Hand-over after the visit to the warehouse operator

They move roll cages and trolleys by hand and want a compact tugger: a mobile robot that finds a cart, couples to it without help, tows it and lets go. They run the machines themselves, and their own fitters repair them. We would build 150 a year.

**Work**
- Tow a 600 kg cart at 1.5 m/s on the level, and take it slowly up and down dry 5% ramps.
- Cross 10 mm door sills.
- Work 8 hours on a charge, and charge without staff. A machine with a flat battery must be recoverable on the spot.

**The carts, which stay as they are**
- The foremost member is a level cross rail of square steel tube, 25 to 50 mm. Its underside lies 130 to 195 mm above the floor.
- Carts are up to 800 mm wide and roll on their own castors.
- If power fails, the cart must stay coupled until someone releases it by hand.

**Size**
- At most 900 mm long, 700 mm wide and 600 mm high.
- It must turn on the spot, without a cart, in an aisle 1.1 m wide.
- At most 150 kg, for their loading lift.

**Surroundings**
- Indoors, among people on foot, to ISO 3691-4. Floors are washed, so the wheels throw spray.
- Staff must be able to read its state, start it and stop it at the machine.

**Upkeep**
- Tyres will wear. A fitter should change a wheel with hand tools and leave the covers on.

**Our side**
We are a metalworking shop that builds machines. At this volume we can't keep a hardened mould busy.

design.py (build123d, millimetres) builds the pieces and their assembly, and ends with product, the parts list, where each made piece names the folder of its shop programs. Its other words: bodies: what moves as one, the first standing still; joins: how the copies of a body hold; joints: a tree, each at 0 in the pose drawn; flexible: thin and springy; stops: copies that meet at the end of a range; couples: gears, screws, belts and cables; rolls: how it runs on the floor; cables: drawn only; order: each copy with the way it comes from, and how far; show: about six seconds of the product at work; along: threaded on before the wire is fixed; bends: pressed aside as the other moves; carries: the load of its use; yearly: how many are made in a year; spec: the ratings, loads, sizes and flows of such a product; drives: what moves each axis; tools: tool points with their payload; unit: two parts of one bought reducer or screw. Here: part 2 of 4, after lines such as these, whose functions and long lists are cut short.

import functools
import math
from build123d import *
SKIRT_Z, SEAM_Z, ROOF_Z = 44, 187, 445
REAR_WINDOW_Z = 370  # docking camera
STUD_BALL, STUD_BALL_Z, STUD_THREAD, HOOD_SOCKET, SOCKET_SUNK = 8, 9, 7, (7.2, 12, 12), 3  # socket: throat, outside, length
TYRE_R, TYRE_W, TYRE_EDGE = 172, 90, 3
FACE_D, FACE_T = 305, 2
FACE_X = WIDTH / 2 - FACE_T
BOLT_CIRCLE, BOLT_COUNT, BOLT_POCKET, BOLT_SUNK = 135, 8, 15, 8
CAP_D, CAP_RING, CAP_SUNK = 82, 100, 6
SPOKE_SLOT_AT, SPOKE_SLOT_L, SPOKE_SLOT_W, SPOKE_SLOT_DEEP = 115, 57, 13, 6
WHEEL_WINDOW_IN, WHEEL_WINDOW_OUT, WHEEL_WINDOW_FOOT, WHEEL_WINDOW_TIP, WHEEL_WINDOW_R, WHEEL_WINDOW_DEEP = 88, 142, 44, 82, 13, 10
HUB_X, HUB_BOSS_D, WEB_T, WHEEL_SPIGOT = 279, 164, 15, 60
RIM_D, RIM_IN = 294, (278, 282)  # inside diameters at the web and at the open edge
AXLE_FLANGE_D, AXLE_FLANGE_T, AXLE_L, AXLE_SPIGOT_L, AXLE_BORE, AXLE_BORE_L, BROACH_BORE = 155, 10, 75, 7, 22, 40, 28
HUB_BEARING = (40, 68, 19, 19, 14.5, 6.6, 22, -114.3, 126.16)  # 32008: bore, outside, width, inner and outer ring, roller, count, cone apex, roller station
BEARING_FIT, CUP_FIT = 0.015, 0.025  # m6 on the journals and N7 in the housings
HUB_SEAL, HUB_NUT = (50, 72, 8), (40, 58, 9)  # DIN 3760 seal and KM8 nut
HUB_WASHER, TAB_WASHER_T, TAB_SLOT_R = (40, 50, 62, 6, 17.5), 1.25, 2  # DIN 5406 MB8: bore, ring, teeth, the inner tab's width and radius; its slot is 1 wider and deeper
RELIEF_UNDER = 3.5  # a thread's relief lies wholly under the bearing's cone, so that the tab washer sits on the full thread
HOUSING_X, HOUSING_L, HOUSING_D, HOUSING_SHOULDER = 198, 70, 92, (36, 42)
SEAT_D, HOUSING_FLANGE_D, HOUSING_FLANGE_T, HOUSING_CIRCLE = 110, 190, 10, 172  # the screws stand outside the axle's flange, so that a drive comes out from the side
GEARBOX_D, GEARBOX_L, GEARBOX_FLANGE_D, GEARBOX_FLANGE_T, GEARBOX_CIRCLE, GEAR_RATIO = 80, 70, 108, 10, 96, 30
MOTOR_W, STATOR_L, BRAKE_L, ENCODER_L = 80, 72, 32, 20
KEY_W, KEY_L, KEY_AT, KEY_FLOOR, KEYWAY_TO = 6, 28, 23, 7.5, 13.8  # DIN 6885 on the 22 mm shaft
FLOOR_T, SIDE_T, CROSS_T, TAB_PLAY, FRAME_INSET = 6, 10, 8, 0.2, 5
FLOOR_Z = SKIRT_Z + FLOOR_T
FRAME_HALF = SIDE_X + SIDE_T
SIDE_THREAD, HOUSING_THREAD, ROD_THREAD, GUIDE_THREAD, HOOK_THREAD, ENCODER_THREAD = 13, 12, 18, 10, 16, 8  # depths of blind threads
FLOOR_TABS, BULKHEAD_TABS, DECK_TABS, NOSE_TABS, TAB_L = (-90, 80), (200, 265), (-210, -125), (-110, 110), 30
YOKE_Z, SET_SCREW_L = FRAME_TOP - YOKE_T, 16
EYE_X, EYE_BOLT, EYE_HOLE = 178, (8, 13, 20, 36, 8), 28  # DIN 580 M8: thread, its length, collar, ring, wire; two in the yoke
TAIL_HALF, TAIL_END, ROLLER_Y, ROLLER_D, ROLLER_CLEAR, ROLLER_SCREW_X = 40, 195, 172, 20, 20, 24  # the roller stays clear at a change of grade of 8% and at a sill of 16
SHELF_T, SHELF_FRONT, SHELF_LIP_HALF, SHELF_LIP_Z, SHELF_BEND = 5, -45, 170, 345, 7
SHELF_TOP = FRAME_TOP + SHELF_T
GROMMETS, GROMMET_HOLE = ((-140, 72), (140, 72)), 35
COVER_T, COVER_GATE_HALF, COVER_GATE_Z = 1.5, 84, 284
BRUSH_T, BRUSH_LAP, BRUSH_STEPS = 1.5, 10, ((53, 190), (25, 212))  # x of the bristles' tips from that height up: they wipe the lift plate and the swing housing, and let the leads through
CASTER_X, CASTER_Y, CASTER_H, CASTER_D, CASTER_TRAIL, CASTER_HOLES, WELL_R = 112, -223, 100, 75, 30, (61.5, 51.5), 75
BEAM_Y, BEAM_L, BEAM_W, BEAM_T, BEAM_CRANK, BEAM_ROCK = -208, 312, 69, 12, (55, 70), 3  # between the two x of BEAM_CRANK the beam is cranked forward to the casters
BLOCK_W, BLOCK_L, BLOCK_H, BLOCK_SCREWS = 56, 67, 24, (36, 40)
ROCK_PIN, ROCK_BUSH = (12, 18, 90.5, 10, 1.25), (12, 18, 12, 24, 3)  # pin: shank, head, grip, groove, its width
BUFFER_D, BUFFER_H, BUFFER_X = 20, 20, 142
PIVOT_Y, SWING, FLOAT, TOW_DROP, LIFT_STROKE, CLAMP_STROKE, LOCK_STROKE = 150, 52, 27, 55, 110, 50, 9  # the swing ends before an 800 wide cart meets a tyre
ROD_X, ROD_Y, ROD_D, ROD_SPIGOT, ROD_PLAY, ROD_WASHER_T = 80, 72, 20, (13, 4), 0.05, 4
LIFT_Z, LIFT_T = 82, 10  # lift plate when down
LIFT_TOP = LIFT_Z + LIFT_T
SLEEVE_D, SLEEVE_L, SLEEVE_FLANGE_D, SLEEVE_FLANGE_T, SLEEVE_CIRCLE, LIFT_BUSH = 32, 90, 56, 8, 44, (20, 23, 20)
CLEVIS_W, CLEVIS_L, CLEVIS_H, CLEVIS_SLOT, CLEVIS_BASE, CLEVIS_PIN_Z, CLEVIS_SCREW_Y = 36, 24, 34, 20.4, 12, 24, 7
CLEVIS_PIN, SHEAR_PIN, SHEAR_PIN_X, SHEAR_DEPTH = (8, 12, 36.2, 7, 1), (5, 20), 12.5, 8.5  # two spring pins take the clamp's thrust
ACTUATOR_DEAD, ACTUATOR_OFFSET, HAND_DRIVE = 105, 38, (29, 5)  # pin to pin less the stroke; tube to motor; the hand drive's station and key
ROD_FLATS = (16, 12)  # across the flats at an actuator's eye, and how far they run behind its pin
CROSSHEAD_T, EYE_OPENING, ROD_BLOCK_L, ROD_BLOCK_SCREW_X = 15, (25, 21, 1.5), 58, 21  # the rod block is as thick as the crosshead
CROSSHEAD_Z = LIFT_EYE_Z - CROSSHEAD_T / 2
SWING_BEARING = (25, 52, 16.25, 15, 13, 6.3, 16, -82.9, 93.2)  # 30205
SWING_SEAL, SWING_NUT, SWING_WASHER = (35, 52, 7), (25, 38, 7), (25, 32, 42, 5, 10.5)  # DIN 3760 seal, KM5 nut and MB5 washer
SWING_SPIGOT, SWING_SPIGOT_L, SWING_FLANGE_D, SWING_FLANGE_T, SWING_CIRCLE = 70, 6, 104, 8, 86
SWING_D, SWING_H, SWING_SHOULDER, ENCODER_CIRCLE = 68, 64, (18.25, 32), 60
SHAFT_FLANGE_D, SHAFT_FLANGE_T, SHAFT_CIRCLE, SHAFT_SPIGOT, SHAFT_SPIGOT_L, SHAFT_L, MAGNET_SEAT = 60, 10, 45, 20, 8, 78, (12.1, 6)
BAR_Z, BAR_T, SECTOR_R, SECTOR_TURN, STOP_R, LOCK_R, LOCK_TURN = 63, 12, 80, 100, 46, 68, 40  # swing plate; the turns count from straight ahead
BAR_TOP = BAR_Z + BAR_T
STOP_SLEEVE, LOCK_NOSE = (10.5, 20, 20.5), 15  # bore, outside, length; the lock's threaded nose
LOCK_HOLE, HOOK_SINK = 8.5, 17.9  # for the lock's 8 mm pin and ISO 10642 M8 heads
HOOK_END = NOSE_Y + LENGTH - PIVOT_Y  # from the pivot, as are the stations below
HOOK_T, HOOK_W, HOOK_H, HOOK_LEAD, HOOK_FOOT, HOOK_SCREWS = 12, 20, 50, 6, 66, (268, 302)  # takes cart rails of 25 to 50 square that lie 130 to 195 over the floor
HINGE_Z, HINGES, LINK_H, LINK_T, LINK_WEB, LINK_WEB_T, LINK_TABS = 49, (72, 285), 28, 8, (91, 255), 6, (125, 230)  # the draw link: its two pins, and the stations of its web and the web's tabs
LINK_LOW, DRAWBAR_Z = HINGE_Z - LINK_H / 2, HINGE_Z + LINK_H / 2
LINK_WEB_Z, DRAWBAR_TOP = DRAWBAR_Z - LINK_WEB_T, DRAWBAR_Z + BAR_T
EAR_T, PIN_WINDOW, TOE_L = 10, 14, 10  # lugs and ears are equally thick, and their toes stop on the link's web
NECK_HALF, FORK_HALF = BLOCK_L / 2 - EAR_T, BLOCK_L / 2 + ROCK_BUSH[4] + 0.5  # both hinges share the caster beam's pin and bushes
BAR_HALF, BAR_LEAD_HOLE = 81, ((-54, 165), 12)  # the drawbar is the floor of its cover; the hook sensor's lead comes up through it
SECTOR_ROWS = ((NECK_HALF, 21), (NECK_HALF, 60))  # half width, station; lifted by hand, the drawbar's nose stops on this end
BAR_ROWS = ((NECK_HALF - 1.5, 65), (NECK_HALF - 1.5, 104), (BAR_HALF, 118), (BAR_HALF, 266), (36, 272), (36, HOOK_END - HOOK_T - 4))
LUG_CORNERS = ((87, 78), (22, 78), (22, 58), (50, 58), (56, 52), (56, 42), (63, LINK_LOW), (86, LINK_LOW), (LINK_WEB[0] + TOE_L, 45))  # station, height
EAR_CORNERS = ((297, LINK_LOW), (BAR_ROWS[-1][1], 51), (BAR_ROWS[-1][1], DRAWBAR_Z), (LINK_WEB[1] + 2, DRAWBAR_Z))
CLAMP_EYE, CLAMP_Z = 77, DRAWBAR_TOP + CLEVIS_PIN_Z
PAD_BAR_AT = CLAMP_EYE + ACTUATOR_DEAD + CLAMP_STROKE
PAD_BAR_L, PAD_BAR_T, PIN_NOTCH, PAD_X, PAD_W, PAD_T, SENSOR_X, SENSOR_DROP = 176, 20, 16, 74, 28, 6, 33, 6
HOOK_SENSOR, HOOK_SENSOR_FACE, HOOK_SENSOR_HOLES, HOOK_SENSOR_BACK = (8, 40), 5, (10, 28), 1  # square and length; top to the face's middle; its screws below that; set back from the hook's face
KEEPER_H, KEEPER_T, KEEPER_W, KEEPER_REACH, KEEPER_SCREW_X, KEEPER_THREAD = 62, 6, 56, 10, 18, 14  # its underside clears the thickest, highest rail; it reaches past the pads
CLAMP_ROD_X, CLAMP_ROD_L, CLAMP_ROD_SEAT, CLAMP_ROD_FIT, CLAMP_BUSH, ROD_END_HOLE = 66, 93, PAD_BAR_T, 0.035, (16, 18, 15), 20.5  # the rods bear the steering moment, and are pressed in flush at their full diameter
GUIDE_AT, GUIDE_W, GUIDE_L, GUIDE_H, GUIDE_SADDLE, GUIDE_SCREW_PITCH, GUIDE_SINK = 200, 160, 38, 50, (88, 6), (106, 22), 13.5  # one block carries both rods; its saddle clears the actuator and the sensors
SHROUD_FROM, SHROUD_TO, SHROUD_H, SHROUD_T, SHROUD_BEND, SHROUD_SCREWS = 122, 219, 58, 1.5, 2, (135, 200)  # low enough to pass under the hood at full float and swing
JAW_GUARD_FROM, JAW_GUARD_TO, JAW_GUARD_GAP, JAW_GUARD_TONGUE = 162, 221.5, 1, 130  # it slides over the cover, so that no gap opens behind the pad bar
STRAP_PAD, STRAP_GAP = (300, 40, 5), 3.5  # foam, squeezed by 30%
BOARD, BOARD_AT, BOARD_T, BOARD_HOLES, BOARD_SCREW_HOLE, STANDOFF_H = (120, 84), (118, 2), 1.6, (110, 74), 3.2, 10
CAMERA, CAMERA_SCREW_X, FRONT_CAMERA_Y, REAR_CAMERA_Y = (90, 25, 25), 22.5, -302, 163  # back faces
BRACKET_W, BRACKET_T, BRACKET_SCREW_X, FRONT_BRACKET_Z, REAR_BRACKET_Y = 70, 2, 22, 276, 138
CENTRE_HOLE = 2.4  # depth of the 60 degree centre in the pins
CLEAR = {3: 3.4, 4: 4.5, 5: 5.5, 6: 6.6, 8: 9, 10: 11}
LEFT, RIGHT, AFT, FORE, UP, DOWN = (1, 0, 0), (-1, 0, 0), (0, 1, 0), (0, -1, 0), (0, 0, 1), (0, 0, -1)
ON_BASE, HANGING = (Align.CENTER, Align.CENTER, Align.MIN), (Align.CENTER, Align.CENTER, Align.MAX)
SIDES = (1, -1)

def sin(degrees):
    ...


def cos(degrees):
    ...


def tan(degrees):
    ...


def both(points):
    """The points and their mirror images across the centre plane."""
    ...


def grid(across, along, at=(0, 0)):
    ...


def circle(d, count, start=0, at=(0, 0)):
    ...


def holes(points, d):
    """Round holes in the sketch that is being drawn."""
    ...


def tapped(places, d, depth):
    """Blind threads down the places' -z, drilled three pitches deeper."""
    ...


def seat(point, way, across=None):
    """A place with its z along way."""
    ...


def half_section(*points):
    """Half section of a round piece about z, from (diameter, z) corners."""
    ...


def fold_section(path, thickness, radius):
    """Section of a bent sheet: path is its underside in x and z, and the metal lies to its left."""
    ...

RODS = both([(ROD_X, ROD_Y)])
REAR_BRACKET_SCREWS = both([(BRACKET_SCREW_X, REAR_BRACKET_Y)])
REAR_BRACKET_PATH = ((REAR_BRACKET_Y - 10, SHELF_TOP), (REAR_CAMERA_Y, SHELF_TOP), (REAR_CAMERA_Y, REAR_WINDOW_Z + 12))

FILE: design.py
def make_rear_camera_bracket():
    with BuildPart() as bracket:
        extrude(fold_section(REAR_BRACKET_PATH, BRACKET_T, BRACKET_T), amount=BRACKET_W / 2, both=True)
        with Locations(*[(y, x, SHELF_TOP) for x, y in REAR_BRACKET_SCREWS]):
            Cylinder(CLEAR[4] / 2, 10, mode=Mode.SUBTRACT)
        with Locations(*[seat((REAR_CAMERA_Y, side * CAMERA_SCREW_X, REAR_WINDOW_Z), LEFT) for side in SIDES]):
            Cylinder(CLEAR[3] / 2, 10, mode=Mode.SUBTRACT)
    return bracket.part


# ================================================================ caster beam
CASTER_SCREWS = [place for side in SIDES for place in grid(*CASTER_HOLES, (side * CASTER_X, CASTER_Y - BEAM_Y))]


def make_caster_beam():
    ahead = CASTER_Y - BEAM_Y
    middle = [(BEAM_CRANK[0], 0), (BEAM_CRANK[1], ahead), (BEAM_L / 2, ahead)]
    half = [*[(x, y - BEAM_W / 2) for x, y in middle], *[(x, y + BEAM_W / 2) for x, y in middle[::-1]]]
    with BuildPart() as beam:
        with BuildSketch() as outline:
            Polygon(*half, *[(-x, y) for x, y in half[::-1]], align=None)
            fillet(outline.vertices(), 6)
            holes(CASTER_SCREWS, 8)
            holes(grid(*BLOCK_SCREWS), CLEAR[8])
        extrude(amount=BEAM_T)
    return beam.part


def make_pivot_block():
    with BuildPart() as block:
        with BuildSketch(Plane.XZ):
            Rectangle(BLOCK_W, BLOCK_H)
            Circle(ROCK_BUSH[1] / 2, mode=Mode.SUBTRACT)
        extrude(amount=BLOCK_L / 2, both=True)
        chamfer(block.edges().filter_by(GeomType.CIRCLE), 0.5)
        with GridLocations(*BLOCK_SCREWS, 2, 2):
            Hole(4)
    return block.part


def headed_pin(d, head, grip, groove, groove_w):
    """A pin that hangs from its head, with a groove for an E-clip."""
    shank, end = d - 0.04, -grip - groove_w - 3.8
    with BuildPart() as pin:
        revolve(half_section((0, 3), (head - 1, 3), (head, 2.5), (head, 0), (shank, 0), (shank, -grip), (groove, -grip), (groove, -grip - groove_w), (shank, -grip - groove_w), (shank, end + 0.8), (shank - 1.6, end),
                             (2 * CENTRE_HOLE * tan(30), end), (0, end + CENTRE_HOLE)), Axis.Z)
    return pin.part


def make_pivot_pin():
    return headed_pin(*ROCK_PIN)


# ================================================================ drive hubs and wheels: z runs outward along the axle, y up
HUB_OUTER_X = HOUSING_X + HOUSING_SHOULDER[1]
HUB_INNER_X = HOUSING_X + HOUSING_SHOULDER[0]
AXLE_SHOULDER = HUB_OUTER_X + HUB_BEARING[2] - HUB_X
AXLE_RELIEF = HUB_INNER_X - HUB_BEARING[2] - HUB_X + RELIEF_UNDER
WHEEL_OUT = FACE_X - HUB_X
WHEEL_IN, WHEEL_WEB = WHEEL_OUT - TYRE_W, WHEEL_OUT - WEB_T


def make_hub_housing():
    spigot, bore, (low, high) = SEAT_D - 0.12, HUB_BEARING[1] - CUP_FIT, HOUSING_SHOULDER
    flange, seal = FRAME_HALF - HOUSING_X, HOUSING_L - HUB_SEAL[2]
    with BuildPart() as housing:
        revolve(half_section((bore + 1.6, 0), (spigot - 2, 0), (spigot, 1), (spigot, flange), (HOUSING_FLANGE_D, flange), (HOUSING_FLANGE_D, flange + HOUSING_FLANGE_T),
                             (HOUSING_D + 8, flange + HOUSING_FLANGE_T), (HOUSING_D, flange + HOUSING_FLANGE_T + 4), (HOUSING_D, HOUSING_L - 2), (HOUSING_D - 4, HOUSING_L),
                             (HUB_SEAL[1] + 0.8, HOUSING_L), (HUB_SEAL[1], HOUSING_L - 1), (HUB_SEAL[1], seal), (bore + 1, seal), (bore, seal - 0.5), (bore, high), (bore - 7, high), (bore - 7, low), (bore, low), (bore, 0.8)), Axis.Z)
        with PolarLocations(HOUSING_CIRCLE / 2, 6):
            Hole(CLEAR[8] / 2)
        tapped([seat((x, y, 0), DOWN) for x, y in circle(GEARBOX_CIRCLE, 4)], 6, HOUSING_THREAD)
    return housing.part


def tab_slot(washer, start, end):
    """The slot for a tab washer, on the -x side of the shaft that is being built."""
    bore, _, _, wide, floor = washer
    with BuildSketch(Plane.XY.offset(start)) as slot:
        with Locations((1 - floor, 0)):
            RectangleRounded(bore, wide + 1, TAB_SLOT_R, align=(Align.MAX, Align.CENTER))
    extrude(slot.sketch, amount=end - start, mode=Mode.SUBTRACT)


def make_axle():
    spigot, nut, journal, shoulder = WHEEL_SPIGOT - 0.1, HUB_NUT[0], HUB_BEARING[0] + BEARING_FIT, AXLE_SHOULDER
    relief = AXLE_RELIEF
    with BuildPart() as axle:
        revolve(half_section((AXLE_BORE + 1, -AXLE_L), (nut - 2.4, -AXLE_L), (nut, 1.2 - AXLE_L), (nut, relief - 3), (nut - 2.4, relief - 3), (nut - 2.4, relief), (journal, relief),
                             (journal, shoulder), (HUB_SEAL[0] - 1.6, shoulder), (HUB_SEAL[0], shoulder + 2), (HUB_SEAL[0], -AXLE_FLANGE_T), (AXLE_FLANGE_D, -AXLE_FLANGE_T), (AXLE_FLANGE_D, 0),
                             (spigot, 0), (spigot, AXLE_SPIGOT_L - 1), (spigot - 2, AXLE_SPIGOT_L), (BROACH_BORE + 1, AXLE_SPIGOT_L), (BROACH_BORE, AXLE_SPIGOT_L - 0.5),
                             (BROACH_BORE, AXLE_BORE_L - AXLE_L), (AXLE_BORE, AXLE_BORE_L - AXLE_L), (AXLE_BORE, 0.5 - AXLE_L)), Axis.Z)
        with PolarLocations(BOLT_CIRCLE / 2, BOLT_COUNT):
            Hole(4)
        with Locations((KEYWAY_TO / 2, 0, -AXLE_L)):
            Box(KEYWAY_TO, KEY_W, AXLE_BORE_L, align=ON_BASE, mode=Mode.SUBTRACT)
        tab_slot(HUB_WASHER, -AXLE_L, relief - 1)
    return axle.part


def wheel_windows():
    tip = math.sqrt(WHEEL_WINDOW_OUT**2 - WHEEL_WINDOW_TIP**2)
    with BuildSketch() as window:
        with BuildLine():
            Polyline((-WHEEL_WINDOW_TIP, tip), (-WHEEL_WINDOW_FOOT, WHEEL_WINDOW_IN), (WHEEL_WINDOW_FOOT, WHEEL_WINDOW_IN), (WHEEL_WINDOW_TIP, tip))
            ThreePointArc((WHEEL_WINDOW_TIP, tip), (0, WHEEL_WINDOW_OUT), (-WHEEL_WINDOW_TIP, tip))
        make_face()
        fillet(window.vertices(), WHEEL_WINDOW_R)
    return [Rot(0, 0, turn) * window.face() for turn in (0, 120, 240)]


def spoke_slots():
    with BuildSketch() as slots:
        with PolarLocations(SPOKE_SLOT_AT, 3, 30):
            SlotOverall(SPOKE_SLOT_L, SPOKE_SLOT_W)
    return slots.sketch


def wheel_blank(stock):
    """The wheel core as cast, with stock on its faces and its rim; the mould parts at the web."""
    rim, web = RIM_D / 2, WHEEL_WEB
    with BuildPart() as blank:
        with BuildSketch(Plane.XZ) as section:
            Polygon((0, -stock), (HUB_BOSS_D / 2 - stock, -stock), (HUB_BOSS_D / 2 + web, web), (RIM_IN[0] / 2, web), (RIM_IN[1] / 2, WHEEL_IN), (RIM_IN[1] / 2 + 0.03 * stock, WHEEL_IN - stock),
                    (rim + 0.78 * stock, WHEEL_IN - stock), (rim + 1.46 * stock, web), (rim + stock, WHEEL_OUT + stock), (0, WHEEL_OUT + stock), align=None)
            fillet(section.vertices().sort_by_distance((RIM_IN[0] / 2, web))[0], 8)
        revolve(axis=Axis.Z)
        for window in wheel_windows():
            extrude(Pos(0, 0, WHEEL_OUT) * window, amount=WHEEL_WINDOW_DEEP, dir=DOWN, taper=12, mode=Mode.SUBTRACT)
            if stock:
                extrude(Pos(0, 0, WHEEL_OUT) * window, amount=stock, dir=UP, taper=-12, mode=Mode.SUBTRACT)
        fillet(blank.edges().filter_by_position(Axis.Z, WHEEL_OUT - WHEEL_WINDOW_DEEP - 0.01, WHEEL_OUT - WHEEL_WINDOW_DEEP + 0.01).filter_by(lambda edge: edge.bounding_box().size.Z < 0.01), 3)
    return blank.part


def make_wheel_core():
    sunk = WHEEL_OUT - CAP_SUNK
    with BuildPart() as core:
        add(wheel_blank(0))
        revolve(half_section((0, 0), (WHEEL_SPIGOT + 2, 0), (WHEEL_SPIGOT, 1), (WHEEL_SPIGOT, sunk), (CAP_RING, sunk), (CAP_RING, WHEEL_OUT), (0, WHEEL_OUT)), Axis.Z, mode=Mode.SUBTRACT)
        extrude(Pos(0, 0, WHEEL_OUT) * spoke_slots(), amount=-SPOKE_SLOT_DEEP, mode=Mode.SUBTRACT)
        with Locations((0, 0, WHEEL_OUT)), PolarLocations(BOLT_CIRCLE / 2, BOLT_COUNT):
            CounterBoreHole(CLEAR[8] / 2, BOLT_POCKET / 2, BOLT_SUNK)
    return core.part


def make_tread():
    with BuildPart() as tread:
        revolve(half_section((RIM_D, WHEEL_IN), (2 * TYRE_R, WHEEL_IN), (2 * TYRE_R, WHEEL_OUT), (RIM_D, WHEEL_OUT)), Axis.Z)
        fillet(tread.edges().filter_by(GeomType.CIRCLE).group_by(SortBy.RADIUS)[-1], TYRE_EDGE)
    return tread.part


def make_wheel_face():
    with BuildPart() as face:
        with BuildSketch():
            Circle(FACE_D / 2)
            Circle(CAP_RING / 2, mode=Mode.SUBTRACT)
            add(wheel_windows(), mode=Mode.SUBTRACT)
            add(spoke_slots(), mode=Mode.SUBTRACT)
            holes(circle(BOLT_CIRCLE, BOLT_COUNT), BOLT_POCKET)
        extrude(amount=FACE_T)
    return face.part


def make_hub_cap():
    top, stub = CAP_SUNK + FACE_T, WHEEL_SPIGOT - 0.4
    with BuildPart() as cap:
        revolve(half_section((0, -4), (stub - 2, -4), (stub, -3), (stub, 0), (CAP_D, 0), (CAP_D, top - 0.5), (CAP_D - 1, top), (0, top)), Axis.Z)
    return cap.part


# ================================================================ coupler
ROD_L = CROSSHEAD_Z - FLOOR_Z
SHAFT_SHOULDER = LIFT_TOP + SWING_SHOULDER[0] - SWING_BEARING[2] - BAR_TOP
SHAFT_RELIEF = LIFT_TOP + SWING_SHOULDER[1] + SWING_BEARING[2] - BAR_TOP - RELIEF_UNDER
SLEEVE_SCREWS = [place for at in RODS for place in circle(SLEEVE_CIRCLE, 4, 45, at)]
ROD_BLOCK_SCREWS = both([(ROD_BLOCK_SCREW_X, ROD_Y)])
LOCK_AT = (LOCK_R * sin(LOCK_TURN), -LOCK_R * cos(LOCK_TURN))
CLAMP_CLEVIS_SCREWS = [(0, CLAMP_EYE + side * CLEVIS_SCREW_Y) for side in SIDES]
SHEAR_PINS = both([(SHEAR_PIN_X, CLAMP_EYE)])
GUIDE_SCREWS = grid(*GUIDE_SCREW_PITCH, (0, GUIDE_AT))
HOOK_SENSOR_AT = (HOOK_END - HOOK_T + HOOK_SENSOR_BACK + HOOK_SENSOR[0] / 2, BAR_T + CLEVIS_PIN_Z - SENSOR_DROP)
HOOK_SENSOR_SCREWS = [(HOOK_SENSOR_AT[0], HOOK_SENSOR_AT[1] - drop) for drop in HOOK_SENSOR_HOLES]
PAD_BAR_TOP = KEEPER_H - SHROUD_T - CLEVIS_PIN_Z
KEEPER_SCREWS = both([(KEEPER_SCREW_X, 0)])


def make_guide_rod():
    (spigot, long), shank = ROD_SPIGOT, ROD_D - ROD_PLAY
    with BuildPart() as rod:
        revolve(half_section((0, -long), (spigot - 1, -long), (spigot - 0.05, 0.5 - long), (spigot - 0.05, 0), (shank - 1.6, 0), (shank, 1.5), (shank, ROD_L - 1.5), (shank - 1.6, ROD_L), (0, ROD_L)), Axis.Z)
        tapped([seat((0, 0, -long), DOWN), seat((0, 0, ROD_L), UP)], 8, ROD_THREAD)
    return rod.part


def make_guide_sleeve():
    bore, spigot = LIFT_BUSH[1], SLEEVE_D - 0.05
    with BuildPart() as sleeve:
        revolve(half_section((bore + 1, 0), (spigot - 1, 0), (spigot, 0.5), (spigot, LIFT_T), (SLEEVE_FLANGE_D, LIFT_T), (SLEEVE_FLANGE_D, LIFT_T + SLEEVE_FLANGE_T), (SLEEVE_D, LIFT_T + SLEEVE_FLANGE_T),
                             (SLEEVE_D, SLEEVE_L - 1), (SLEEVE_D - 2, SLEEVE_L), (bore + 1, SLEEVE_L), (bore, SLEEVE_L - 0.5), (bore, 0.5)), Axis.Z)
        with PolarLocations(SLEEVE_CIRCLE / 2, 4, 45):
            Hole(CLEAR[5] / 2)
    return sleeve.part


def make_lift_plate():
    with BuildPart() as plate:
        with BuildSketch() as outline:
            with Locations((0, ROD_Y)):
                SlotCenterToCenter(2 * ROD_X, SLEEVE_FLANGE_D + 2)
            with Locations((0, PIVOT_Y)):
                Circle(SWING_FLANGE_D / 2 + 2)
                Rectangle(SWING_FLANGE_D + 4, PIVOT_Y - ROD_Y, align=(Align.CENTER, Align.MAX))
            fillet(outline.vertices().filter_by(lambda v: abs(v.X) < ROD_X - 5 and ROD_Y < v.Y < PIVOT_Y - 5), 20)
            holes(RODS, SLEEVE_D)
            holes([(0, PIVOT_Y)], SWING_SPIGOT)
            holes(SLEEVE_SCREWS, 5)
            holes(circle(SWING_CIRCLE, 4, 45, (0, PIVOT_Y)), 8)
            holes([(0, ROD_Y)], ROD_END_HOLE + 1.5)
            holes(ROD_BLOCK_SCREWS, 6)
            holes([(0, PIVOT_Y - STOP_R)], 10)
            holes([(LOCK_AT[0], PIVOT_Y + LOCK_AT[1])], 16)
        extrude(amount=LIFT_T)
    return plate.part


def make_crosshead():
    """The lift actuator's eye hangs in its opening."""
    with BuildPart() as crosshead:
        with BuildSketch():
            SlotCenterToCenter(2 * ROD_X, CLEVIS_W)
            RectangleRounded(*EYE_OPENING, mode=Mode.SUBTRACT)
            holes(both([(ROD_X, 0)]), CLEAR[8])
        extrude(amount=CROSSHEAD_T)
        with Locations(seat((0, 0, CROSSHEAD_T / 2), AFT)):
            Hole(CLEVIS_PIN[0] / 2)
    return crosshead.part


def rod_end_opening():
    """It clocks an actuator's rod by its flats, so that the eye lies in line with the pin."""
    with BuildSketch() as opening:
        Circle(ROD_END_HOLE / 2)
        Rectangle(ROD_END_HOLE + 1, ROD_FLATS[0] + 2 * TAB_PLAY, mode=Mode.INTERSECT)
    return opening.sketch


def make_rod_block():
    """It takes the lift actuator's rod, which is pinned in on the bench."""
    with BuildPart() as block:
        with BuildSketch():
            RectangleRounded(ROD_BLOCK_L, CLEVIS_W, 6)
            add(rod_end_opening(), mode=Mode.SUBTRACT)
            holes(both([(ROD_BLOCK_SCREW_X, 0)]), CLEAR[6])
        extrude(amount=CROSSHEAD_T)
        with Locations(seat((0, 0, CROSSHEAD_T / 2), AFT)):
            Hole(CLEVIS_PIN[0] / 2)
    return block.part


def make_clevis():
    with BuildPart() as clevis:
        Box(CLEVIS_W, CLEVIS_L, CLEVIS_H, align=ON_BASE)
        with Locations((0, 0, CLEVIS_BASE)):
            Box(CLEVIS_SLOT, CLEVIS_L, CLEVIS_H, align=ON_BASE, mode=Mode.SUBTRACT)
        chamfer(clevis.edges().filter_by(Axis.Y).group_by(Axis.Z)[-1], 1)
        with Locations(seat((0, 0, CLEVIS_PIN_Z), LEFT)):
            Hole(CLEVIS_PIN[0] / 2)
        with GridLocations(0, 2 * CLEVIS_SCREW_Y, 1, 2):
            Hole(2.5)
        with GridLocations(2 * SHEAR_PIN_X, 0, 2, 1):
            Cylinder(SHEAR_PIN[0] / 2, SHEAR_DEPTH, align=ON_BASE, mode=Mode.SUBTRACT)
            with Locations((0, 0, SHEAR_DEPTH)):
                Cone(SHEAR_PIN[0] / 2, 0, 0.3 * SHEAR_PIN[0], align=ON_BASE, mode=Mode.SUBTRACT)
    return clevis.part


def make_clevis_pin():
    return headed_pin(*CLEVIS_PIN)


def make_swing_housing():
    spigot, bore, (low, high) = SWING_SPIGOT - 0.05, SWING_BEARING[1] - CUP_FIT, SWING_SHOULDER
    with BuildPart() as housing:
        revolve(half_section((bore + 1, -SWING_SPIGOT_L), (spigot - 2, -SWING_SPIGOT_L), (spigot, 1 - SWING_SPIGOT_L), (spigot, 0), (SWING_FLANGE_D, 0), (SWING_FLANGE_D, SWING_FLANGE_T), (SWING_D, SWING_FLANGE_T),
                             (SWING_D, SWING_H), (bore + 1, SWING_H), (bore, SWING_H - 0.5), (bore, high), (bore - 6, high), (bore - 6, low), (bore, low), (bore, 0.5 - SWING_SPIGOT_L)), Axis.Z)
        with PolarLocations(SWING_CIRCLE / 2, 4, 45):
            Hole(CLEAR[8] / 2)
        tapped([(x, y, SWING_H) for x, y in circle(ENCODER_CIRCLE, 3, 90)], 3, ENCODER_THREAD)
    return housing.part

def make_swing_shaft():
    spigot, nut, journal = SHAFT_SPIGOT - 0.04, SWING_NUT[0], SWING_BEARING[0] + BEARING_FIT
    shoulder, relief = SHAFT_SHOULDER, SHAFT_RELIEF
    with BuildPart() as shaft:
        revolve(half_section((0, -SHAFT_SPIGOT_L), (spigot - 2, -SHAFT_SPIGOT_L), (spigot, 1 - SHAFT_SPIGOT_L), (spigot, 0), (SHAFT_FLANGE_D, 0), (SHAFT_FLANGE_D, SHAFT_FLANGE_T), (SWING_SEAL[0], SHAFT_FLANGE_T), (SWING_SEAL[0], shoulder - 1.5), (SWING_SEAL[0] - 1.2, shoulder),
                             (journal, shoulder), (journal, relief), (nut - 2.4, relief), (nut - 2.4, relief + 3), (nut, relief + 3), (nut, SHAFT_L - 1.2), (nut - 2.4, SHAFT_L), (0, SHAFT_L)), Axis.Z)
        with PolarLocations(SHAFT_CIRCLE / 2, 4, 45):
            Hole(4)
        with Locations((0, 0, SHAFT_L)):
            Cylinder(MAGNET_SEAT[0] / 2, MAGNET_SEAT[1], align=HANGING, mode=Mode.SUBTRACT)
        tab_slot(SWING_WASHER, relief + 1, SHAFT_L)
    return shaft.part


def make_stop_sleeve():
    bore, outside, length = STOP_SLEEVE
    with BuildPart() as sleeve:
        revolve(half_section((bore, 0), (outside - 1, 0), (outside, 0.5), (outside, length - 0.5), (outside - 1, length), (bore, length)), Axis.Z)
    return sleeve.part


def make_swing_plate():
    """Origin on the swing axis. The sleeve in the curved slot ends the swing; the lock pin drops into the hole outside it."""
    x, y = SECTOR_R * sin(SECTOR_TURN), -SECTOR_R * cos(SECTOR_TURN)
    with BuildPart() as plate:
        with BuildSketch() as outline:
            with BuildLine():
                Polyline((x, y), *SECTOR_ROWS, *[(-half, station) for half, station in SECTOR_ROWS[::-1]], (-x, y))
                ThreePointArc((-x, y), (0, -SECTOR_R), (x, y))
            make_face()
            fillet(outline.vertices().filter_by(lambda v: abs(v.X) > NECK_HALF + 1), 5)
            SlotArc(Edge.make_three_point_arc(*[(STOP_R * sin(turn), -STOP_R * cos(turn)) for turn in (1.2 - SWING, 0, SWING - 1.2)]), STOP_SLEEVE[1] + 2, mode=Mode.SUBTRACT)
            holes([(0, 0)], SHAFT_SPIGOT)
            holes([LOCK_AT], LOCK_HOLE)
            holes(circle(SHAFT_CIRCLE, 4, 45), CLEAR[8])
        extrude(amount=BAR_T)
    return plate.part


def floated(pin, *corners):
    """Where corners of the draw link come to lie when it has turned through FLOAT about the pin at that station."""
    return [Vector(pin, HINGE_Z) + (Vector(corner) - Vector(pin, HINGE_Z)).rotate(Axis.Z, FLOAT) for corner in corners]


def make_swing_lug():
    """x runs aft from the swing axis and y up from the floor, as in the link's bars and the drawbar's ears. The link's web moves in its mouth."""
    front = LINK_WEB[0]
    lower = [(front + TOE_L, LINK_WEB_Z), (front - 2, LINK_WEB_Z)]
    upper = floated(HINGES[0], (front - 2, DRAWBAR_Z), (front + 8, DRAWBAR_Z))
    with BuildPart() as lug:
        with BuildSketch() as outline:
            Polygon(*lower, *upper, *LUG_CORNERS, align=None)
            fillet(outline.vertices(), 1.5)
            holes([(HINGES[0], HINGE_Z)], ROCK_BUSH[1])
        extrude(amount=EAR_T)
    return lug.part


def make_link_bar():
    with BuildPart() as bar:
        with BuildSketch():
            with Locations((sum(HINGES) / 2, HINGE_Z)):
                SlotCenterToCenter(HINGES[1] - HINGES[0], LINK_H)
            with Locations(*[(station, DRAWBAR_Z) for station in LINK_TABS]):
                Rectangle(TAB_L + 2 * TAB_PLAY, 2 * LINK_WEB_T, mode=Mode.SUBTRACT)
            holes([(station, HINGE_Z) for station in HINGES], ROCK_PIN[0])
        extrude(amount=LINK_T)
    return bar.part


def make_link_web():
    """Origin on the swing axis. It is welded to the bars from below, so that the drawbar lies flat on it."""
    with BuildPart() as web:
        with BuildSketch():
            with Locations((0, LINK_WEB[0])):
                Rectangle(2 * FORK_HALF, LINK_WEB[1] - LINK_WEB[0], align=(Align.CENTER, Align.MIN))
            with Locations(*[(0, station) for station in LINK_TABS]):
                Rectangle(2 * (FORK_HALF + LINK_T), TAB_L)
        extrude(amount=LINK_WEB_T)
    return web.part


def make_drawbar():
    """Origin on the swing axis. Without a cart it lies on the draw link."""
    with BuildPart() as bar:
        with BuildSketch() as outline:
            Polygon(*BAR_ROWS, *[(-x, y) for x, y in BAR_ROWS[::-1]], align=None)
            fillet(outline.vertices(), 2.5)
            holes(CLAMP_CLEVIS_SCREWS, CLEAR[5])
            holes(SHEAR_PINS, SHEAR_PIN[0])
            holes(BAR_LEAD_HOLE[:1], BAR_LEAD_HOLE[1])
        extrude(amount=BAR_T)
        with Locations(*[(0, y, BAR_T) for y in HOOK_SCREWS]):
            CounterSinkHole(CLEAR[8] / 2, HOOK_SINK / 2, counter_sink_angle=90)
        with Locations(*[seat((x, y, 0), DOWN) for x, y in GUIDE_SCREWS]):
            CounterSinkHole(CLEAR[6] / 2, GUIDE_SINK / 2, counter_sink_angle=90)
        tapped([seat((side * BAR_HALF, y, BAR_T / 2), (side, 0, 0)) for side in SIDES for y in SHROUD_SCREWS], 4, GUIDE_THREAD)
    return bar.part


def make_drawbar_ear():
    """It hangs under the drawbar, and its toe rises against the link's web."""
    toe = floated(HINGES[1], (LINK_WEB[1] + 2, LINK_WEB_Z), (LINK_WEB[1] + 2 - TOE_L, LINK_WEB_Z))
    with BuildPart() as ear:
        with BuildSketch() as outline:
            Polygon(*toe, (toe[1].X, LINK_LOW), *EAR_CORNERS, align=None)
            fillet(outline.vertices().filter_by(lambda v: v.Y < DRAWBAR_Z - 1), 1.5)
            holes([(HINGES[1], HINGE_Z)], ROCK_BUSH[1])
        extrude(amount=EAR_T)
    return ear.part


def make_hook():
    """x runs aft from the swing axis, y up from the drawbar's underside. The link's rear pin passes through its foot."""
    face, top = HOOK_END - HOOK_T, BAR_T + HOOK_H
    with BuildPart() as hook:
        with BuildSketch() as outline:
            Polygon((HOOK_END - HOOK_FOOT, 0), (HOOK_END - HOOK_FOOT, -LINK_H), (HOOK_END, -LINK_H), (HOOK_END, top), (face + 4, top), (face, top - HOOK_LEAD), (face, 0), align=None)
            fillet(outline.vertices().filter_by(lambda v: v.Y != 0 or v.X > HOOK_END - HOOK_FOOT), 3)
            holes([(HINGES[1], HINGE_Z - DRAWBAR_Z)], PIN_WINDOW)
        extrude(amount=HOOK_W)
        tapped([seat((x, 0, HOOK_W / 2), AFT) for x in HOOK_SCREWS], 8, HOOK_THREAD)
        tapped([seat((x, y, 0), DOWN) for x, y in HOOK_SENSOR_SCREWS], 3, GUIDE_THREAD)
    return hook.part


def make_pad_bar():
    """x runs left, y up from the actuator's axis. The head of its pin lies in the notch, under the keeper."""
    with BuildPart() as bar:
        with BuildSketch():
            with Locations((0, PAD_BAR_TOP)):
                RectangleRounded(PAD_BAR_L, PAD_BAR_TOP + CLEVIS_W / 2, 4, align=(Align.CENTER, Align.MAX))
            with Locations((0, CLEVIS_W / 2)):
                RectangleRounded(PIN_NOTCH, KEEPER_H, 1.5, align=(Align.CENTER, Align.MIN), mode=Mode.SUBTRACT)
            add(rod_end_opening(), mode=Mode.SUBTRACT)
            holes(both([(CLAMP_ROD_X, 0)]), CLAMP_BUSH[0])
            holes(both([(SENSOR_X, -SENSOR_DROP)]), 8)
        extrude(amount=PAD_BAR_T)
        with Locations(seat((0, 0, PAD_BAR_T / 2), AFT)):
            Hole(CLEVIS_PIN[0] / 2)
        tapped([seat((x, PAD_BAR_TOP, PAD_BAR_T / 2), AFT) for x, _ in KEEPER_SCREWS], 6, KEEPER_THREAD)
    return bar.part


def make_keeper():
    """Origin over the middle of the pad bar."""
    with BuildPart() as keeper:
        with BuildSketch():
            with Locations((0, -PAD_BAR_T / 2)):
                RectangleRounded(KEEPER_W, PAD_BAR_T + PAD_T + KEEPER_REACH, 4, align=(Align.CENTER, Align.MIN))
            holes(KEEPER_SCREWS, CLEAR[6])
        extrude(amount=KEEPER_T)
    return keeper.part


def make_pad():
    with BuildPart() as pad:
        with BuildSketch():
            RectangleRounded(PAD_W, CLEVIS_W, 4)
        extrude(amount=PAD_T)
    return pad.part


def make_clamp_rod():
    shank, end, long = CLAMP_BUSH[0] - ROD_PLAY, CLAMP_BUSH[0] + CLAMP_ROD_FIT, CLAMP_ROD_SEAT
    with BuildPart() as rod:
        revolve(half_section((0, -long), (end - 2, -long), (end, 1 - long), (end, 0), (shank, 1), (shank, CLAMP_ROD_L - 1), (shank - 2, CLAMP_ROD_L), (0, CLAMP_ROD_L)), Axis.Z)
    return rod.part


def make_guide_block():
    with BuildPart() as block:
        with BuildSketch(Plane.XZ):
            Rectangle(GUIDE_W, GUIDE_H, align=(Align.CENTER, Align.MIN))
            with Locations((0, GUIDE_SADDLE[1])):
                Rectangle(GUIDE_SADDLE[0], GUIDE_H, align=(Align.CENTER, Align.MIN), mode=Mode.SUBTRACT)
            holes(both([(CLAMP_ROD_X, CLEVIS_PIN_Z)]), CLAMP_BUSH[1])
        extrude(amount=GUIDE_L / 2, both=True)
        chamfer(block.edges().filter_by(GeomType.CIRCLE), 0.5)
        tapped([seat((x, y - GUIDE_AT, 0), DOWN) for x, y in GUIDE_SCREWS], 6, GUIDE_THREAD)
    return block.part


SHROUD_AT, JAW_GUARD_AT, JAW_GUARD_SIDE = (SHROUD_FROM + SHROUD_TO) / 2, (JAW_GUARD_FROM + JAW_GUARD_TO) / 2, BAR_HALF + SHROUD_T + JAW_GUARD_GAP
SHROUD_PATH = ((-BAR_HALF, -BAR_T), (-BAR_HALF, SHROUD_H), (BAR_HALF, SHROUD_H), (BAR_HALF, -BAR_T))
JAW_GUARD_PATH = ((-JAW_GUARD_SIDE, JAW_GUARD_GAP), (-JAW_GUARD_SIDE, KEEPER_H - SHROUD_T), (JAW_GUARD_SIDE, KEEPER_H - SHROUD_T), (JAW_GUARD_SIDE, JAW_GUARD_GAP))


def make_drawbar_cover():
    """x runs across the robot; the origin is in the middle of its length, on the drawbar."""
    with BuildPart() as cover:
        extrude(fold_section(SHROUD_PATH, SHROUD_T, SHROUD_BEND), amount=(SHROUD_TO - SHROUD_FROM) / 2, both=True)
        with Locations(*[seat((0, y - SHROUD_AT, -BAR_T / 2), LEFT) for y in SHROUD_SCREWS]):
            Hole(CLEAR[4] / 2)
    return cover.part


def make_jaw_guard():
    """It lies as the drawbar's cover does; its tongue is clamped between the pad bar and the keeper."""
    with BuildPart() as guard:
        extrude(fold_section(JAW_GUARD_PATH, SHROUD_T, SHROUD_BEND), amount=(JAW_GUARD_TO - JAW_GUARD_FROM) / 2, both=True)
        with BuildSketch(Plane.XY.offset(KEEPER_H - SHROUD_T)):
            with Locations((0, PAD_BAR_AT + PAD_BAR_T / 2 - JAW_GUARD_AT)):
                RectangleRounded(JAW_GUARD_TONGUE, 2 * PAD_BAR_T, 4, align=(Align.CENTER, Align.MAX))
            holes([(x, PAD_BAR_AT - JAW_GUARD_AT) for x, _ in KEEPER_SCREWS], CLEAR[6])
        extrude(amount=SHROUD_T)
    return guard.part


def make_control_board():
    with BuildPart() as board:
        with BuildSketch():
            Rectangle(*BOARD)
            holes(grid(*BOARD_HOLES), BOARD_SCREW_HOLE)
        extrude(amount=BOARD_T)
    return board.part


# ================================================================ bought parts, to their catalogue sizes
CAP_HEAD = {3: (5.5, 2.5), 4: (7, 3), 5: (8.5, 4), 6: (10, 5), 8: (13, 6), 10: (16, 8)}  # ISO 4762: head, key
BUTTON_HEAD = {3: (5.7, 2), 4: (7.6, 2.5), 5: (9.5, 3), 6: (10.5, 4), 8: (14, 5), 10: (17.5, 6)}  # ISO 7380


def socket_screw(d, length, head, key):
    top = head[-1][1]
    with BuildPart() as screw:
        revolve(half_section((0, -length), (d - 1.2, -length), (d, 0.6 - length), *head, (0, top)), Axis.Z)
        with BuildSketch(Plane.XY.offset(top)):
            RegularPolygon(key / 2, 6, major_radius=False)
        extrude(amount=-0.4 * d, mode=Mode.SUBTRACT)
    return screw.part


@functools.cache
def make_cap_screw(d, length):
    head, key = CAP_HEAD[d]
    return socket_screw(d, length, [(d, 0), (head, 0), (head, 0.9 * d), (head - 0.18 * d, d)], key)


@functools.cache
def make_button_screw(d, length):
    head, key = BUTTON_HEAD[d]
    return socket_screw(d, length, [(d, 0), (head, 0), (head, 0.08 * d), (0.9 * head, 0.22 * d), (0.7 * head, 0.43 * d), (0.46 * head, 0.55 * d)], key)


@functools.cache
def make_countersunk_screw(d, length):
    return socket_screw(d, length, [(d, -0.62 * d), (2.23 * d, 0)], BUTTON_HEAD[d][1])


@functools.cache
def make_ring(bore, outside, length):
    """Washer, wrapped bush or threaded insert."""
    with BuildPart() as ring:
        revolve(half_section((bore, 0), (outside, 0), (outside, length), (bore, length)), Axis.Z)
    return ring.part


@functools.cache
def make_nut(d, flats, height):
    with BuildPart() as nut:
        with BuildSketch():
            RegularPolygon(flats / 2, 6, major_radius=False)
            Circle(d / 2, mode=Mode.SUBTRACT)
        extrude(amount=height)
    return nut.part


@functools.cache
def make_insert(d, length):
    with BuildPart() as insert:
        revolve(half_section((d, 0), (d + 1, 0), (d + 1, -length), (d, -length)), Axis.Z)
    return insert.part


@functools.cache
def make_e_clip(groove, thickness):
    with BuildPart() as clip:
        with BuildSketch():
            Circle(groove)
            Circle(groove / 2, mode=Mode.SUBTRACT)
            Polygon((0, -0.42 * groove), (groove, -0.55 * groove), (groove, 0.55 * groove), (0, 0.42 * groove), align=None, mode=Mode.SUBTRACT)
        extrude(amount=thickness)
    return clip.part


def make_spring_pin():
    """It runs down from z = 0, with its slot in the line of the load."""
    d, length = SHEAR_PIN
    with BuildPart() as pin:
        with Locations((0, 0, -length / 2)):
            Cylinder(d / 2, length)
            chamfer(pin.edges().filter_by(GeomType.CIRCLE), 1, 0.5)
            Cylinder(d / 2 - 1, length, mode=Mode.SUBTRACT)
        with Locations((0, -d / 2, -length / 2)):
            Box(0.6, d, length, mode=Mode.SUBTRACT)
    return pin.part


LUG_NECK, LUG_BARREL, LUG_SLEEVE = 13, (5.6, 6.2), (6.7, 13.5)
LUG_WIRE = Vector(LUG_NECK + LUG_SLEEVE[1], 0, LUG_BARREL[0] / 2)


def make_cable_lug():
    """The ring lies on z = 0, and the wire leaves along x."""
    barrel, long = LUG_BARREL
    with BuildPart() as lug:
        with BuildSketch():
            Circle(6)
            Rectangle(LUG_NECK - 0.2, 0.85 * barrel, align=(Align.MIN, Align.CENTER))
            Circle(3.2, mode=Mode.SUBTRACT)
        extrude(amount=1)
        with BuildSketch(Plane.YZ.offset(LUG_NECK - 0.8)):
            with Locations((0, barrel / 2)):
                Circle(barrel / 2)
                Circle(barrel / 2 - 1, mode=Mode.SUBTRACT)
        extrude(amount=long)
    return lug.part


def make_lug_sleeve():
    with BuildPart() as sleeve:
        with BuildSketch(Plane.YZ.offset(LUG_NECK)):
            with Locations((0, LUG_BARREL[0] / 2)):
                Circle(LUG_SLEEVE[0] / 2)
                Circle(LUG_BARREL[0] / 2 + 0.03, mode=Mode.SUBTRACT)
        extrude(amount=LUG_SLEEVE[1])
        fillet(sleeve.edges().filter_by(GeomType.CIRCLE).group_by(Axis.X)[-1].sort_by(SortBy.RADIUS)[-1], 0.2)
    return sleeve.part


def make_strap_pad():
    with BuildPart() as pad:
        Box(*STRAP_PAD, align=HANGING)
    return pad.part


def make_standoff():
    with BuildPart() as standoff:
        with BuildSketch():
            RegularPolygon(2.75, 6, major_radius=False)
        extrude(amount=STANDOFF_H)
        Cylinder(1.5, 6, align=HANGING)
        with Locations((0, 0, STANDOFF_H)):
            Cylinder(1.5, 7, align=HANGING, mode=Mode.SUBTRACT)
    return standoff.part


def make_lock_nut(d, outside, height):
    with BuildPart() as nut:
        revolve(half_section((d, 0), (outside - 8, 0), (outside, 2), (outside, height), (d, height)), Axis.Z)
        with PolarLocations(outside / 2, 4):
            Box(5, 6, 2 * height, mode=Mode.SUBTRACT)
    return nut.part


def make_tab_washer(bore, ring, outside, tab, floor):
    """Its inner tab lies in the shaft's slot, and one tooth is bent up into a slot of the nut."""
    with BuildPart() as washer:
        with BuildSketch():
            Circle(ring / 2)
            with PolarLocations((ring + outside) / 4 - 0.5, 13):
                Rectangle((outside - ring) / 2 + 1, tab)
            Circle(bore / 2 + 0.05, mode=Mode.SUBTRACT)
            with Locations((-floor, 0)):
                Rectangle(4, tab, align=(Align.MAX, Align.CENTER))
        extrude(amount=TAB_WASHER_T)
        with Locations((outside / 2 - 4.3, 0, 0)):
            Box(TAB_WASHER_T, tab, 5, align=(Align.MIN, Align.CENTER, Align.MIN))
    return washer.part


def make_set_screw():
    with BuildPart() as screw:
        revolve(half_section((0, -SET_SCREW_L), (4.8, -SET_SCREW_L), (6, 0.6 - SET_SCREW_L), (6, 0), (0, 0)), Axis.Z)
        with BuildSketch():
            RegularPolygon(1.5, 6, major_radius=False)
        extrude(amount=-3.5, mode=Mode.SUBTRACT)
    return screw.part


def make_eye_bolt():
    d, length, collar, ring, wire = EYE_BOLT
    with BuildPart() as bolt:
        revolve(half_section((0, -length), (d - 1.5, -length), (d, 0.75 - length), (d, 0), (collar, 0), (collar, 2.7), (4.5, 6), (0, 6)), Axis.Z)
        with Locations(seat((0, 0, ring / 2 + 0.1), AFT)):
            Torus((ring - wire) / 2, wire / 2)
    return bolt.part


def make_ball_stud():
    with BuildPart() as stud:
        with BuildSketch():
            RegularPolygon(3.5, 6, major_radius=False)
        extrude(amount=SOCKET_SUNK - 0.5)
        Cylinder(2.5, STUD_THREAD, align=HANGING)
        Cylinder(2, STUD_BALL_Z, align=ON_BASE)
        with Locations((0, 0, STUD_BALL_Z)):
            Sphere(STUD_BALL / 2)
    return stud.part


def make_hood_socket():
    """Its throat closes under the ball."""
    (throat, outside, length), ball = HOOD_SOCKET, STUD_BALL_Z - SOCKET_SUNK
    with BuildPart() as socket:
        revolve(half_section((STUD_BALL + 1, 0), (outside - 0.04, 0), (outside - 0.04, length), (STUD_BALL + 0.1, length), (STUD_BALL + 0.1, ball - 0.4), (throat, ball - 1.9), (throat, 2)), Axis.Z)
    return socket.part


def make_gate_brush():
    with BuildPart() as brush:
        with BuildSketch():
            for tip, z in BRUSH_STEPS:
                with Locations((tip, z)):
                    Rectangle(COVER_GATE_HALF + BRUSH_LAP - tip, COVER_GATE_Z - z, align=Align.MIN)
        extrude(amount=BRUSH_T / 2, both=True)
    return brush.part


def make_shaft_seal(d, outside, width):
    """The air side lies on z = 0."""
    with BuildPart() as seal:
        revolve(half_section((d + 2, 0), (outside, 0), (outside, width), (outside - 4, width), (outside - 4, 2), (d + 5, 2), (d + 5, width - 1), (d + 1.5, width - 1), (d, width - 2.5), (d, width - 3), (d + 2, width - 4.5)), Axis.Z)
    return seal.part


def make_bearing_cup(bore, outside, width, cone_w, cup_w, roller, count, apex, station):
    """Outer ring of a taper roller bearing; its back lies on z = 0."""
    slope = tan(13.86)
    with BuildPart() as ring:
        revolve(half_section((0.08 - 2 * apex * slope, 0), (outside - 2, 0), (outside, 1), (outside, cup_w), (0.08 + 2 * (cup_w - apex) * slope, cup_w)), Axis.Z)
    return ring.part


def make_bearing_cone(bore, outside, width, cone_w, cup_w, roller, count, apex, station):
    """Inner ring with its rollers; its back lies on z = width."""
    lean = 13.86 - math.degrees(math.atan(roller / 2 / station))
    taper, long = roller / 2 / station, 0.66 * cone_w
    low, high = width - 0.87 * cone_w, width - 0.19 * cone_w
    small, large = (2 * (z - apex) * tan(2 * lean - 13.86) + 0.3 for z in (low, high))
    with BuildPart() as ring:
        revolve(half_section((bore, width - cone_w), (small, width - cone_w), (small, low), (large, high), (large + 0.7 * roller, high), (large + 0.7 * roller, width), (bore + 2, width), (bore, width - 1)), Axis.Z)
        with Locations(*[Rot(0, 0, 360 * k / count) * Pos(0, 0, apex) * Rot(0, lean, 0) * Pos(0, 0, station) for k in range(count)]):
            Cone((station - long / 2) * taper, (station + long / 2) * taper, long)
    return ring.part


def make_flanged_bush(bore, outside, length, flange, flange_t):
    with BuildPart() as bush:
        revolve(half_section((bore, flange_t - length), (outside, flange_t - length), (outside, 0), (flange, 0), (flange, flange_t), (bore, flange_t)), Axis.Z)
    return bush.part


def make_buffer():
    with BuildPart() as buffer:
        Cylinder(BUFFER_D / 2, BUFFER_H, align=ON_BASE)
        Cylinder(3, 7, align=HANGING)
    return buffer.part


def make_grommet():
    with BuildPart() as grommet:
        revolve(half_section((28, -2), (GROMMET_HOLE, -2), (GROMMET_HOLE + 2.4, 0), (GROMMET_HOLE, 0), (GROMMET_HOLE, SHELF_T), (GROMMET_HOLE + 6, SHELF_T), (GROMMET_HOLE + 6, SHELF_T + 2), (28, SHELF_T + 2)), Axis.Z)
    return grommet.part


def make_key():
    with BuildPart() as key:
        with BuildSketch():
            SlotOverall(KEY_L, KEY_W)
        extrude(amount=KEY_W)
    return key.part


# The drive unit's origin is the gearbox's mounting face. The motor has the standard 80 mm flange: pilot 70, shaft 19. With its sockets it passes the side plate's seat.
STATOR_END = -GEARBOX_L - STATOR_L
BRAKE_END = STATOR_END - BRAKE_L
MOTOR_SOCKET, ENCODER_SOCKET = Vector(15, MOTOR_W / 2 + 9, STATOR_END + 20), Vector(15, MOTOR_W / 2 + 9, BRAKE_END - 9)
KEY_SEAT = seat((KEY_FLOOR, 0, KEY_AT), LEFT, UP)


def motor_section(z):
    with BuildSketch(Plane.XY.offset(z)) as section:
        Rectangle(MOTOR_W, MOTOR_W)
        chamfer(section.vertices(), 7)
    return section.sketch


def make_gearbox():
    with BuildPart() as gearbox:
        revolve(half_section((0, 3), (HUB_BEARING[1] - 1, 3), (HUB_BEARING[1] - 0.06, 2.5), (HUB_BEARING[1] - 0.06, 0), (GEARBOX_FLANGE_D, 0), (GEARBOX_FLANGE_D, -GEARBOX_FLANGE_T), (GEARBOX_D, -GEARBOX_FLANGE_T),
                             (GEARBOX_D, -56), (GEARBOX_D - 6, -59), (0, -59)), Axis.Z)
        extrude(motor_section(-GEARBOX_L), amount=GEARBOX_L - 59)
        revolve(half_section((0, 3), (30.06, 3), (30.06, -13.9), (66, -13.9), (66, -54), (19.1, -54), (19.1, -GEARBOX_L + 3), (70, -GEARBOX_L + 3), (70, -GEARBOX_L), (0, -GEARBOX_L)), Axis.Z, mode=Mode.SUBTRACT)
        with PolarLocations(GEARBOX_CIRCLE / 2, 4):
            Cylinder(CLEAR[6] / 2, GEARBOX_FLANGE_T, align=HANGING, mode=Mode.SUBTRACT)
    return gearbox.part


def make_gearbox_shaft():
    """Planet carrier and output shaft."""
    with BuildPart() as shaft:
        revolve(half_section((0, 42), (AXLE_BORE - 2, 42), (AXLE_BORE - 0.02, 41), (AXLE_BORE - 0.02, 3), (30, 3), (30, -14), (62, -14), (62, -53.9), (19.1, -53.9), (19.1, -34), (0, -34)), Axis.Z)
        with BuildSketch(Plane(KEY_SEAT)):
            SlotOverall(KEY_L, KEY_W)
        extrude(amount=KEY_W, mode=Mode.SUBTRACT)
    return shaft.part


def make_motor_stator():
    with BuildPart() as stator:
        extrude(motor_section(STATOR_END), amount=STATOR_L)
        with Locations((0, 0, -GEARBOX_L)):
            Cylinder(35, 3, align=ON_BASE)
        with Locations(MOTOR_SOCKET):
            Box(16, 9, 30, align=(Align.CENTER, Align.MAX, Align.CENTER))
        revolve(half_section((0, -GEARBOX_L + 3), (19.06, -GEARBOX_L + 3), (19.06, -GEARBOX_L - 9.9), (45, -GEARBOX_L - 9.9), (45, STATOR_END + 7.9), (19.06, STATOR_END + 7.9), (19.06, STATOR_END), (0, STATOR_END)), Axis.Z, mode=Mode.SUBTRACT)
    return stator.part


def make_motor_rotor():
    """Sun shaft, magnets, brake disc and encoder disc."""
    steps = ((19, -35), (44, -GEARBOX_L - 10), (19, STATOR_END + 8), (62, STATOR_END - 6), (19, STATOR_END - 10), (32, BRAKE_END - 6))
    ends = [z for _, z in steps[1:]] + [BRAKE_END - 8]
    with BuildPart() as rotor:
        revolve(half_section((0, steps[0][1]), *[corner for (d, z), end in zip(steps, ends) for corner in ((d, z), (d, end))], (0, ends[-1])), Axis.Z)
    return rotor.part


def make_motor_brake():
    with BuildPart() as brake:
        extrude(motor_section(BRAKE_END), amount=BRAKE_L)
        revolve(half_section((0, STATOR_END), (64, STATOR_END), (64, STATOR_END - 10.2), (20, STATOR_END - 10.2), (20, BRAKE_END), (0, BRAKE_END)), Axis.Z, mode=Mode.SUBTRACT)
    return brake.part


def make_motor_encoder():
    with BuildPart() as encoder:
        extrude(motor_section(BRAKE_END), amount=-ENCODER_L)
        chamfer(encoder.faces().sort_by(Axis.Z)[0].edges(), 2)
        with Locations(ENCODER_SOCKET):
            Box(16, 9, 14, align=(Align.CENTER, Align.MAX, Align.CENTER))
        with Locations((0, 0, BRAKE_END)):
            Cylinder(18, 10, align=HANGING, mode=Mode.SUBTRACT)
    return encoder.part


def make_caster_plate():
    with BuildPart() as plate:
        with BuildSketch():
            RectangleRounded(77, 67, 6)
            holes(grid(*CASTER_HOLES), 8.2)
        extrude(amount=-2.5)
        revolve(half_section((0, -2.5), (36, -2.5), (46, -6.9), (10, -6.9), (10, -14.1), (14.8, -14.1), (9.6, -16.6), (0, -16.6)), Axis.Z)  # upper race and king pin
    return plate.part


CASTER_AXLE = (0, CASTER_TRAIL, CASTER_D / 2 - CASTER_H)


def make_caster_fork():
    with BuildPart() as fork:
        with BuildSketch(Plane.YZ):
            Polygon((-25, -11.5), (-25, -20), (CASTER_TRAIL - 9, CASTER_AXLE[2] - 5), (CASTER_TRAIL + 10, CASTER_AXLE[2] + 3), (25, -11.5), align=None)
            with Locations(CASTER_AXLE[1:]):
                Circle(10.6)
        extrude(amount=18.5, both=True)
        with Locations((0, 0, -14)):
            Box(32, 100, 100, align=HANGING, mode=Mode.SUBTRACT)
        with Locations((0, 0, -11.5)):
            Cone(25, 23, 4.5, align=ON_BASE)  # lower race
            Cylinder(5.1, 20, mode=Mode.SUBTRACT)
        with Locations(seat(CASTER_AXLE, LEFT)):
            Cylinder(4, 37)
        for side in SIDES:
            with BuildSketch(Plane((side * 18.5, *CASTER_AXLE[1:]), AFT, (side, 0, 0))):
                RegularPolygon(6.4, 6, major_radius=False)
            extrude(amount=5)
    return fork.part


def make_roller(d, width, hub, axle):
    """Wheel of a caster, about z."""
    with BuildPart() as wheel:
        Cylinder(d / 2, width)
        fillet(wheel.edges().filter_by(GeomType.CIRCLE), 0.16 * width)
        Cylinder(axle + 1, hub - 0.4)
        Hole(axle / 2 + 0.1)
    return wheel.part


ROLLER_Z = ROLLER_CLEAR + ROLLER_D / 2


def make_roller_bracket():
    drop = ROLLER_Z - SKIRT_Z
    with BuildPart() as bracket:
        with BuildSketch():
            RectangleRounded(2 * ROLLER_SCREW_X + 14, 36, 4)
            holes(both([(ROLLER_SCREW_X, 0)]), CLEAR[5])
        extrude(amount=-2.5)
        with BuildSketch(Plane.YZ):
            Polygon((-18, -2.5), (-7, drop - 7), (7, drop - 7), (18, -2.5), align=None)
        extrude(amount=16, both=True)
        with Locations((0, 0, -2.5)):
            Box(27, 40, 40, align=HANGING, mode=Mode.SUBTRACT)
        with Locations(seat((0, 0, drop), LEFT)):
            Cylinder(3, 34)
    return bracket.part


# A linear actuator's origin is its rear pin, which lies along y or, with the eye turned, along x; the rod points to +z, and the motor lies at -x.
def make_actuator_housing(stroke, pin=AFT):
    top = ACTUATOR_DEAD + stroke - 18
    with BuildPart() as housing:
        with BuildSketch(Plane.XY.offset(14)):
            with Locations((-ACTUATOR_OFFSET / 2, 0)):
                SlotCenterToCenter(ACTUATOR_OFFSET, 44)
        extrude(amount=30)
        fillet(housing.edges().group_by(Axis.Z)[0] + housing.edges().group_by(Axis.Z)[-1], 2.5)
        with BuildSketch(Plane((-ACTUATOR_OFFSET - 22, 0, HAND_DRIVE[0]), AFT, LEFT)):
            RegularPolygon(HAND_DRIVE[1] / 2, 6, major_radius=False)
        extrude(amount=6, mode=Mode.SUBTRACT)
        Box(20, 20, 14, align=ON_BASE)
        with Locations(seat((0, 0, 0), pin)):
            Cylinder(10, 20)
            Hole(CLEVIS_PIN[0] / 2 + 0.05)
        revolve(half_section((0, 44), (33, 44), (33, top - 14), (34.5, top - 14), (34.5, top), (0, top)), Axis.Z)
        revolve(half_section((0, 48), (26.3, 48), (26.3, 58 + stroke), (20.1, 58 + stroke), (20.1, top), (0, top)), Axis.Z, mode=Mode.SUBTRACT)
    return housing.part


def make_actuator_motor():
    with BuildPart() as motor:
        with Locations((-ACTUATOR_OFFSET, 0, 44)):
            Cylinder(17, 58, align=ON_BASE)
        fillet(motor.edges().group_by(Axis.Z)[-1], 3)
    return motor.part


def make_actuator_rod(stroke):
    """Drawn in, with its nut at the back of the tube."""
    pin = ACTUATOR_DEAD + stroke
    with BuildPart() as rod:
        revolve(half_section((0, 48), (26, 48), (26, 58), (20, 58), (20, pin + 8), (16, pin + 10), (0, pin + 10)), Axis.Z)
        with Locations(*[(0, side * (ROD_FLATS[0] / 2 + 2), pin - ROD_FLATS[1]) for side in SIDES]):
            Box(20, 4, 2 * ROD_FLATS[1], align=ON_BASE, mode=Mode.SUBTRACT)
        with Locations(seat((0, 0, pin), AFT)):
            Hole(CLEVIS_PIN[0] / 2 + 0.05)
    return rod.part


def make_lock_solenoid():
    with BuildPart() as solenoid:
        revolve(half_section((8.1, -LOCK_NOSE), (16, -LOCK_NOSE), (16, 0), (25, 0), (25, 38), (0, 38), (0, 20 + LOCK_STROKE), (12.2, 20 + LOCK_STROKE), (12.2, 4), (8.1, 4)), Axis.Z)
    return solenoid.part


def make_lock_pin():
    tip = BAR_TOP - LIFT_TOP - LOCK_STROKE + 1.5
    with BuildPart() as pin:
        revolve(half_section((0, tip), (6, tip), (8, tip + 1), (8, 4), (12, 4), (12, 20), (0, 20)), Axis.Z)
    return pin.part


def make_swing_encoder():
    with BuildPart() as encoder:
        revolve(half_section((0, -1.5), (SWING_BEARING[1] - 0.1, -1.5), (SWING_BEARING[1] - 0.1, 0), (SWING_D, 0), (SWING_D, 3), (44, 3), (44, 13), (42, 14), (0, 14)), Axis.Z)
        with PolarLocations(ENCODER_CIRCLE / 2, 3, 90):
            Hole(CLEAR[3] / 2)
    return encoder.part


def make_magnet():
    """Its aluminium carrier keeps the field out of the steel shaft."""
    with BuildPart() as magnet:
        Cylinder(MAGNET_SEAT[0] / 2 - 0.05, MAGNET_SEAT[1], align=ON_BASE)
    return magnet.part


def make_rail_sensor():
    """The sensing face lies on z = 0."""
    with BuildPart() as sensor:
        revolve(half_section((0, 0), (8, 0), (8, -30), (6, -30), (6, -34), (0, -34)), Axis.Z)
    return sensor.part
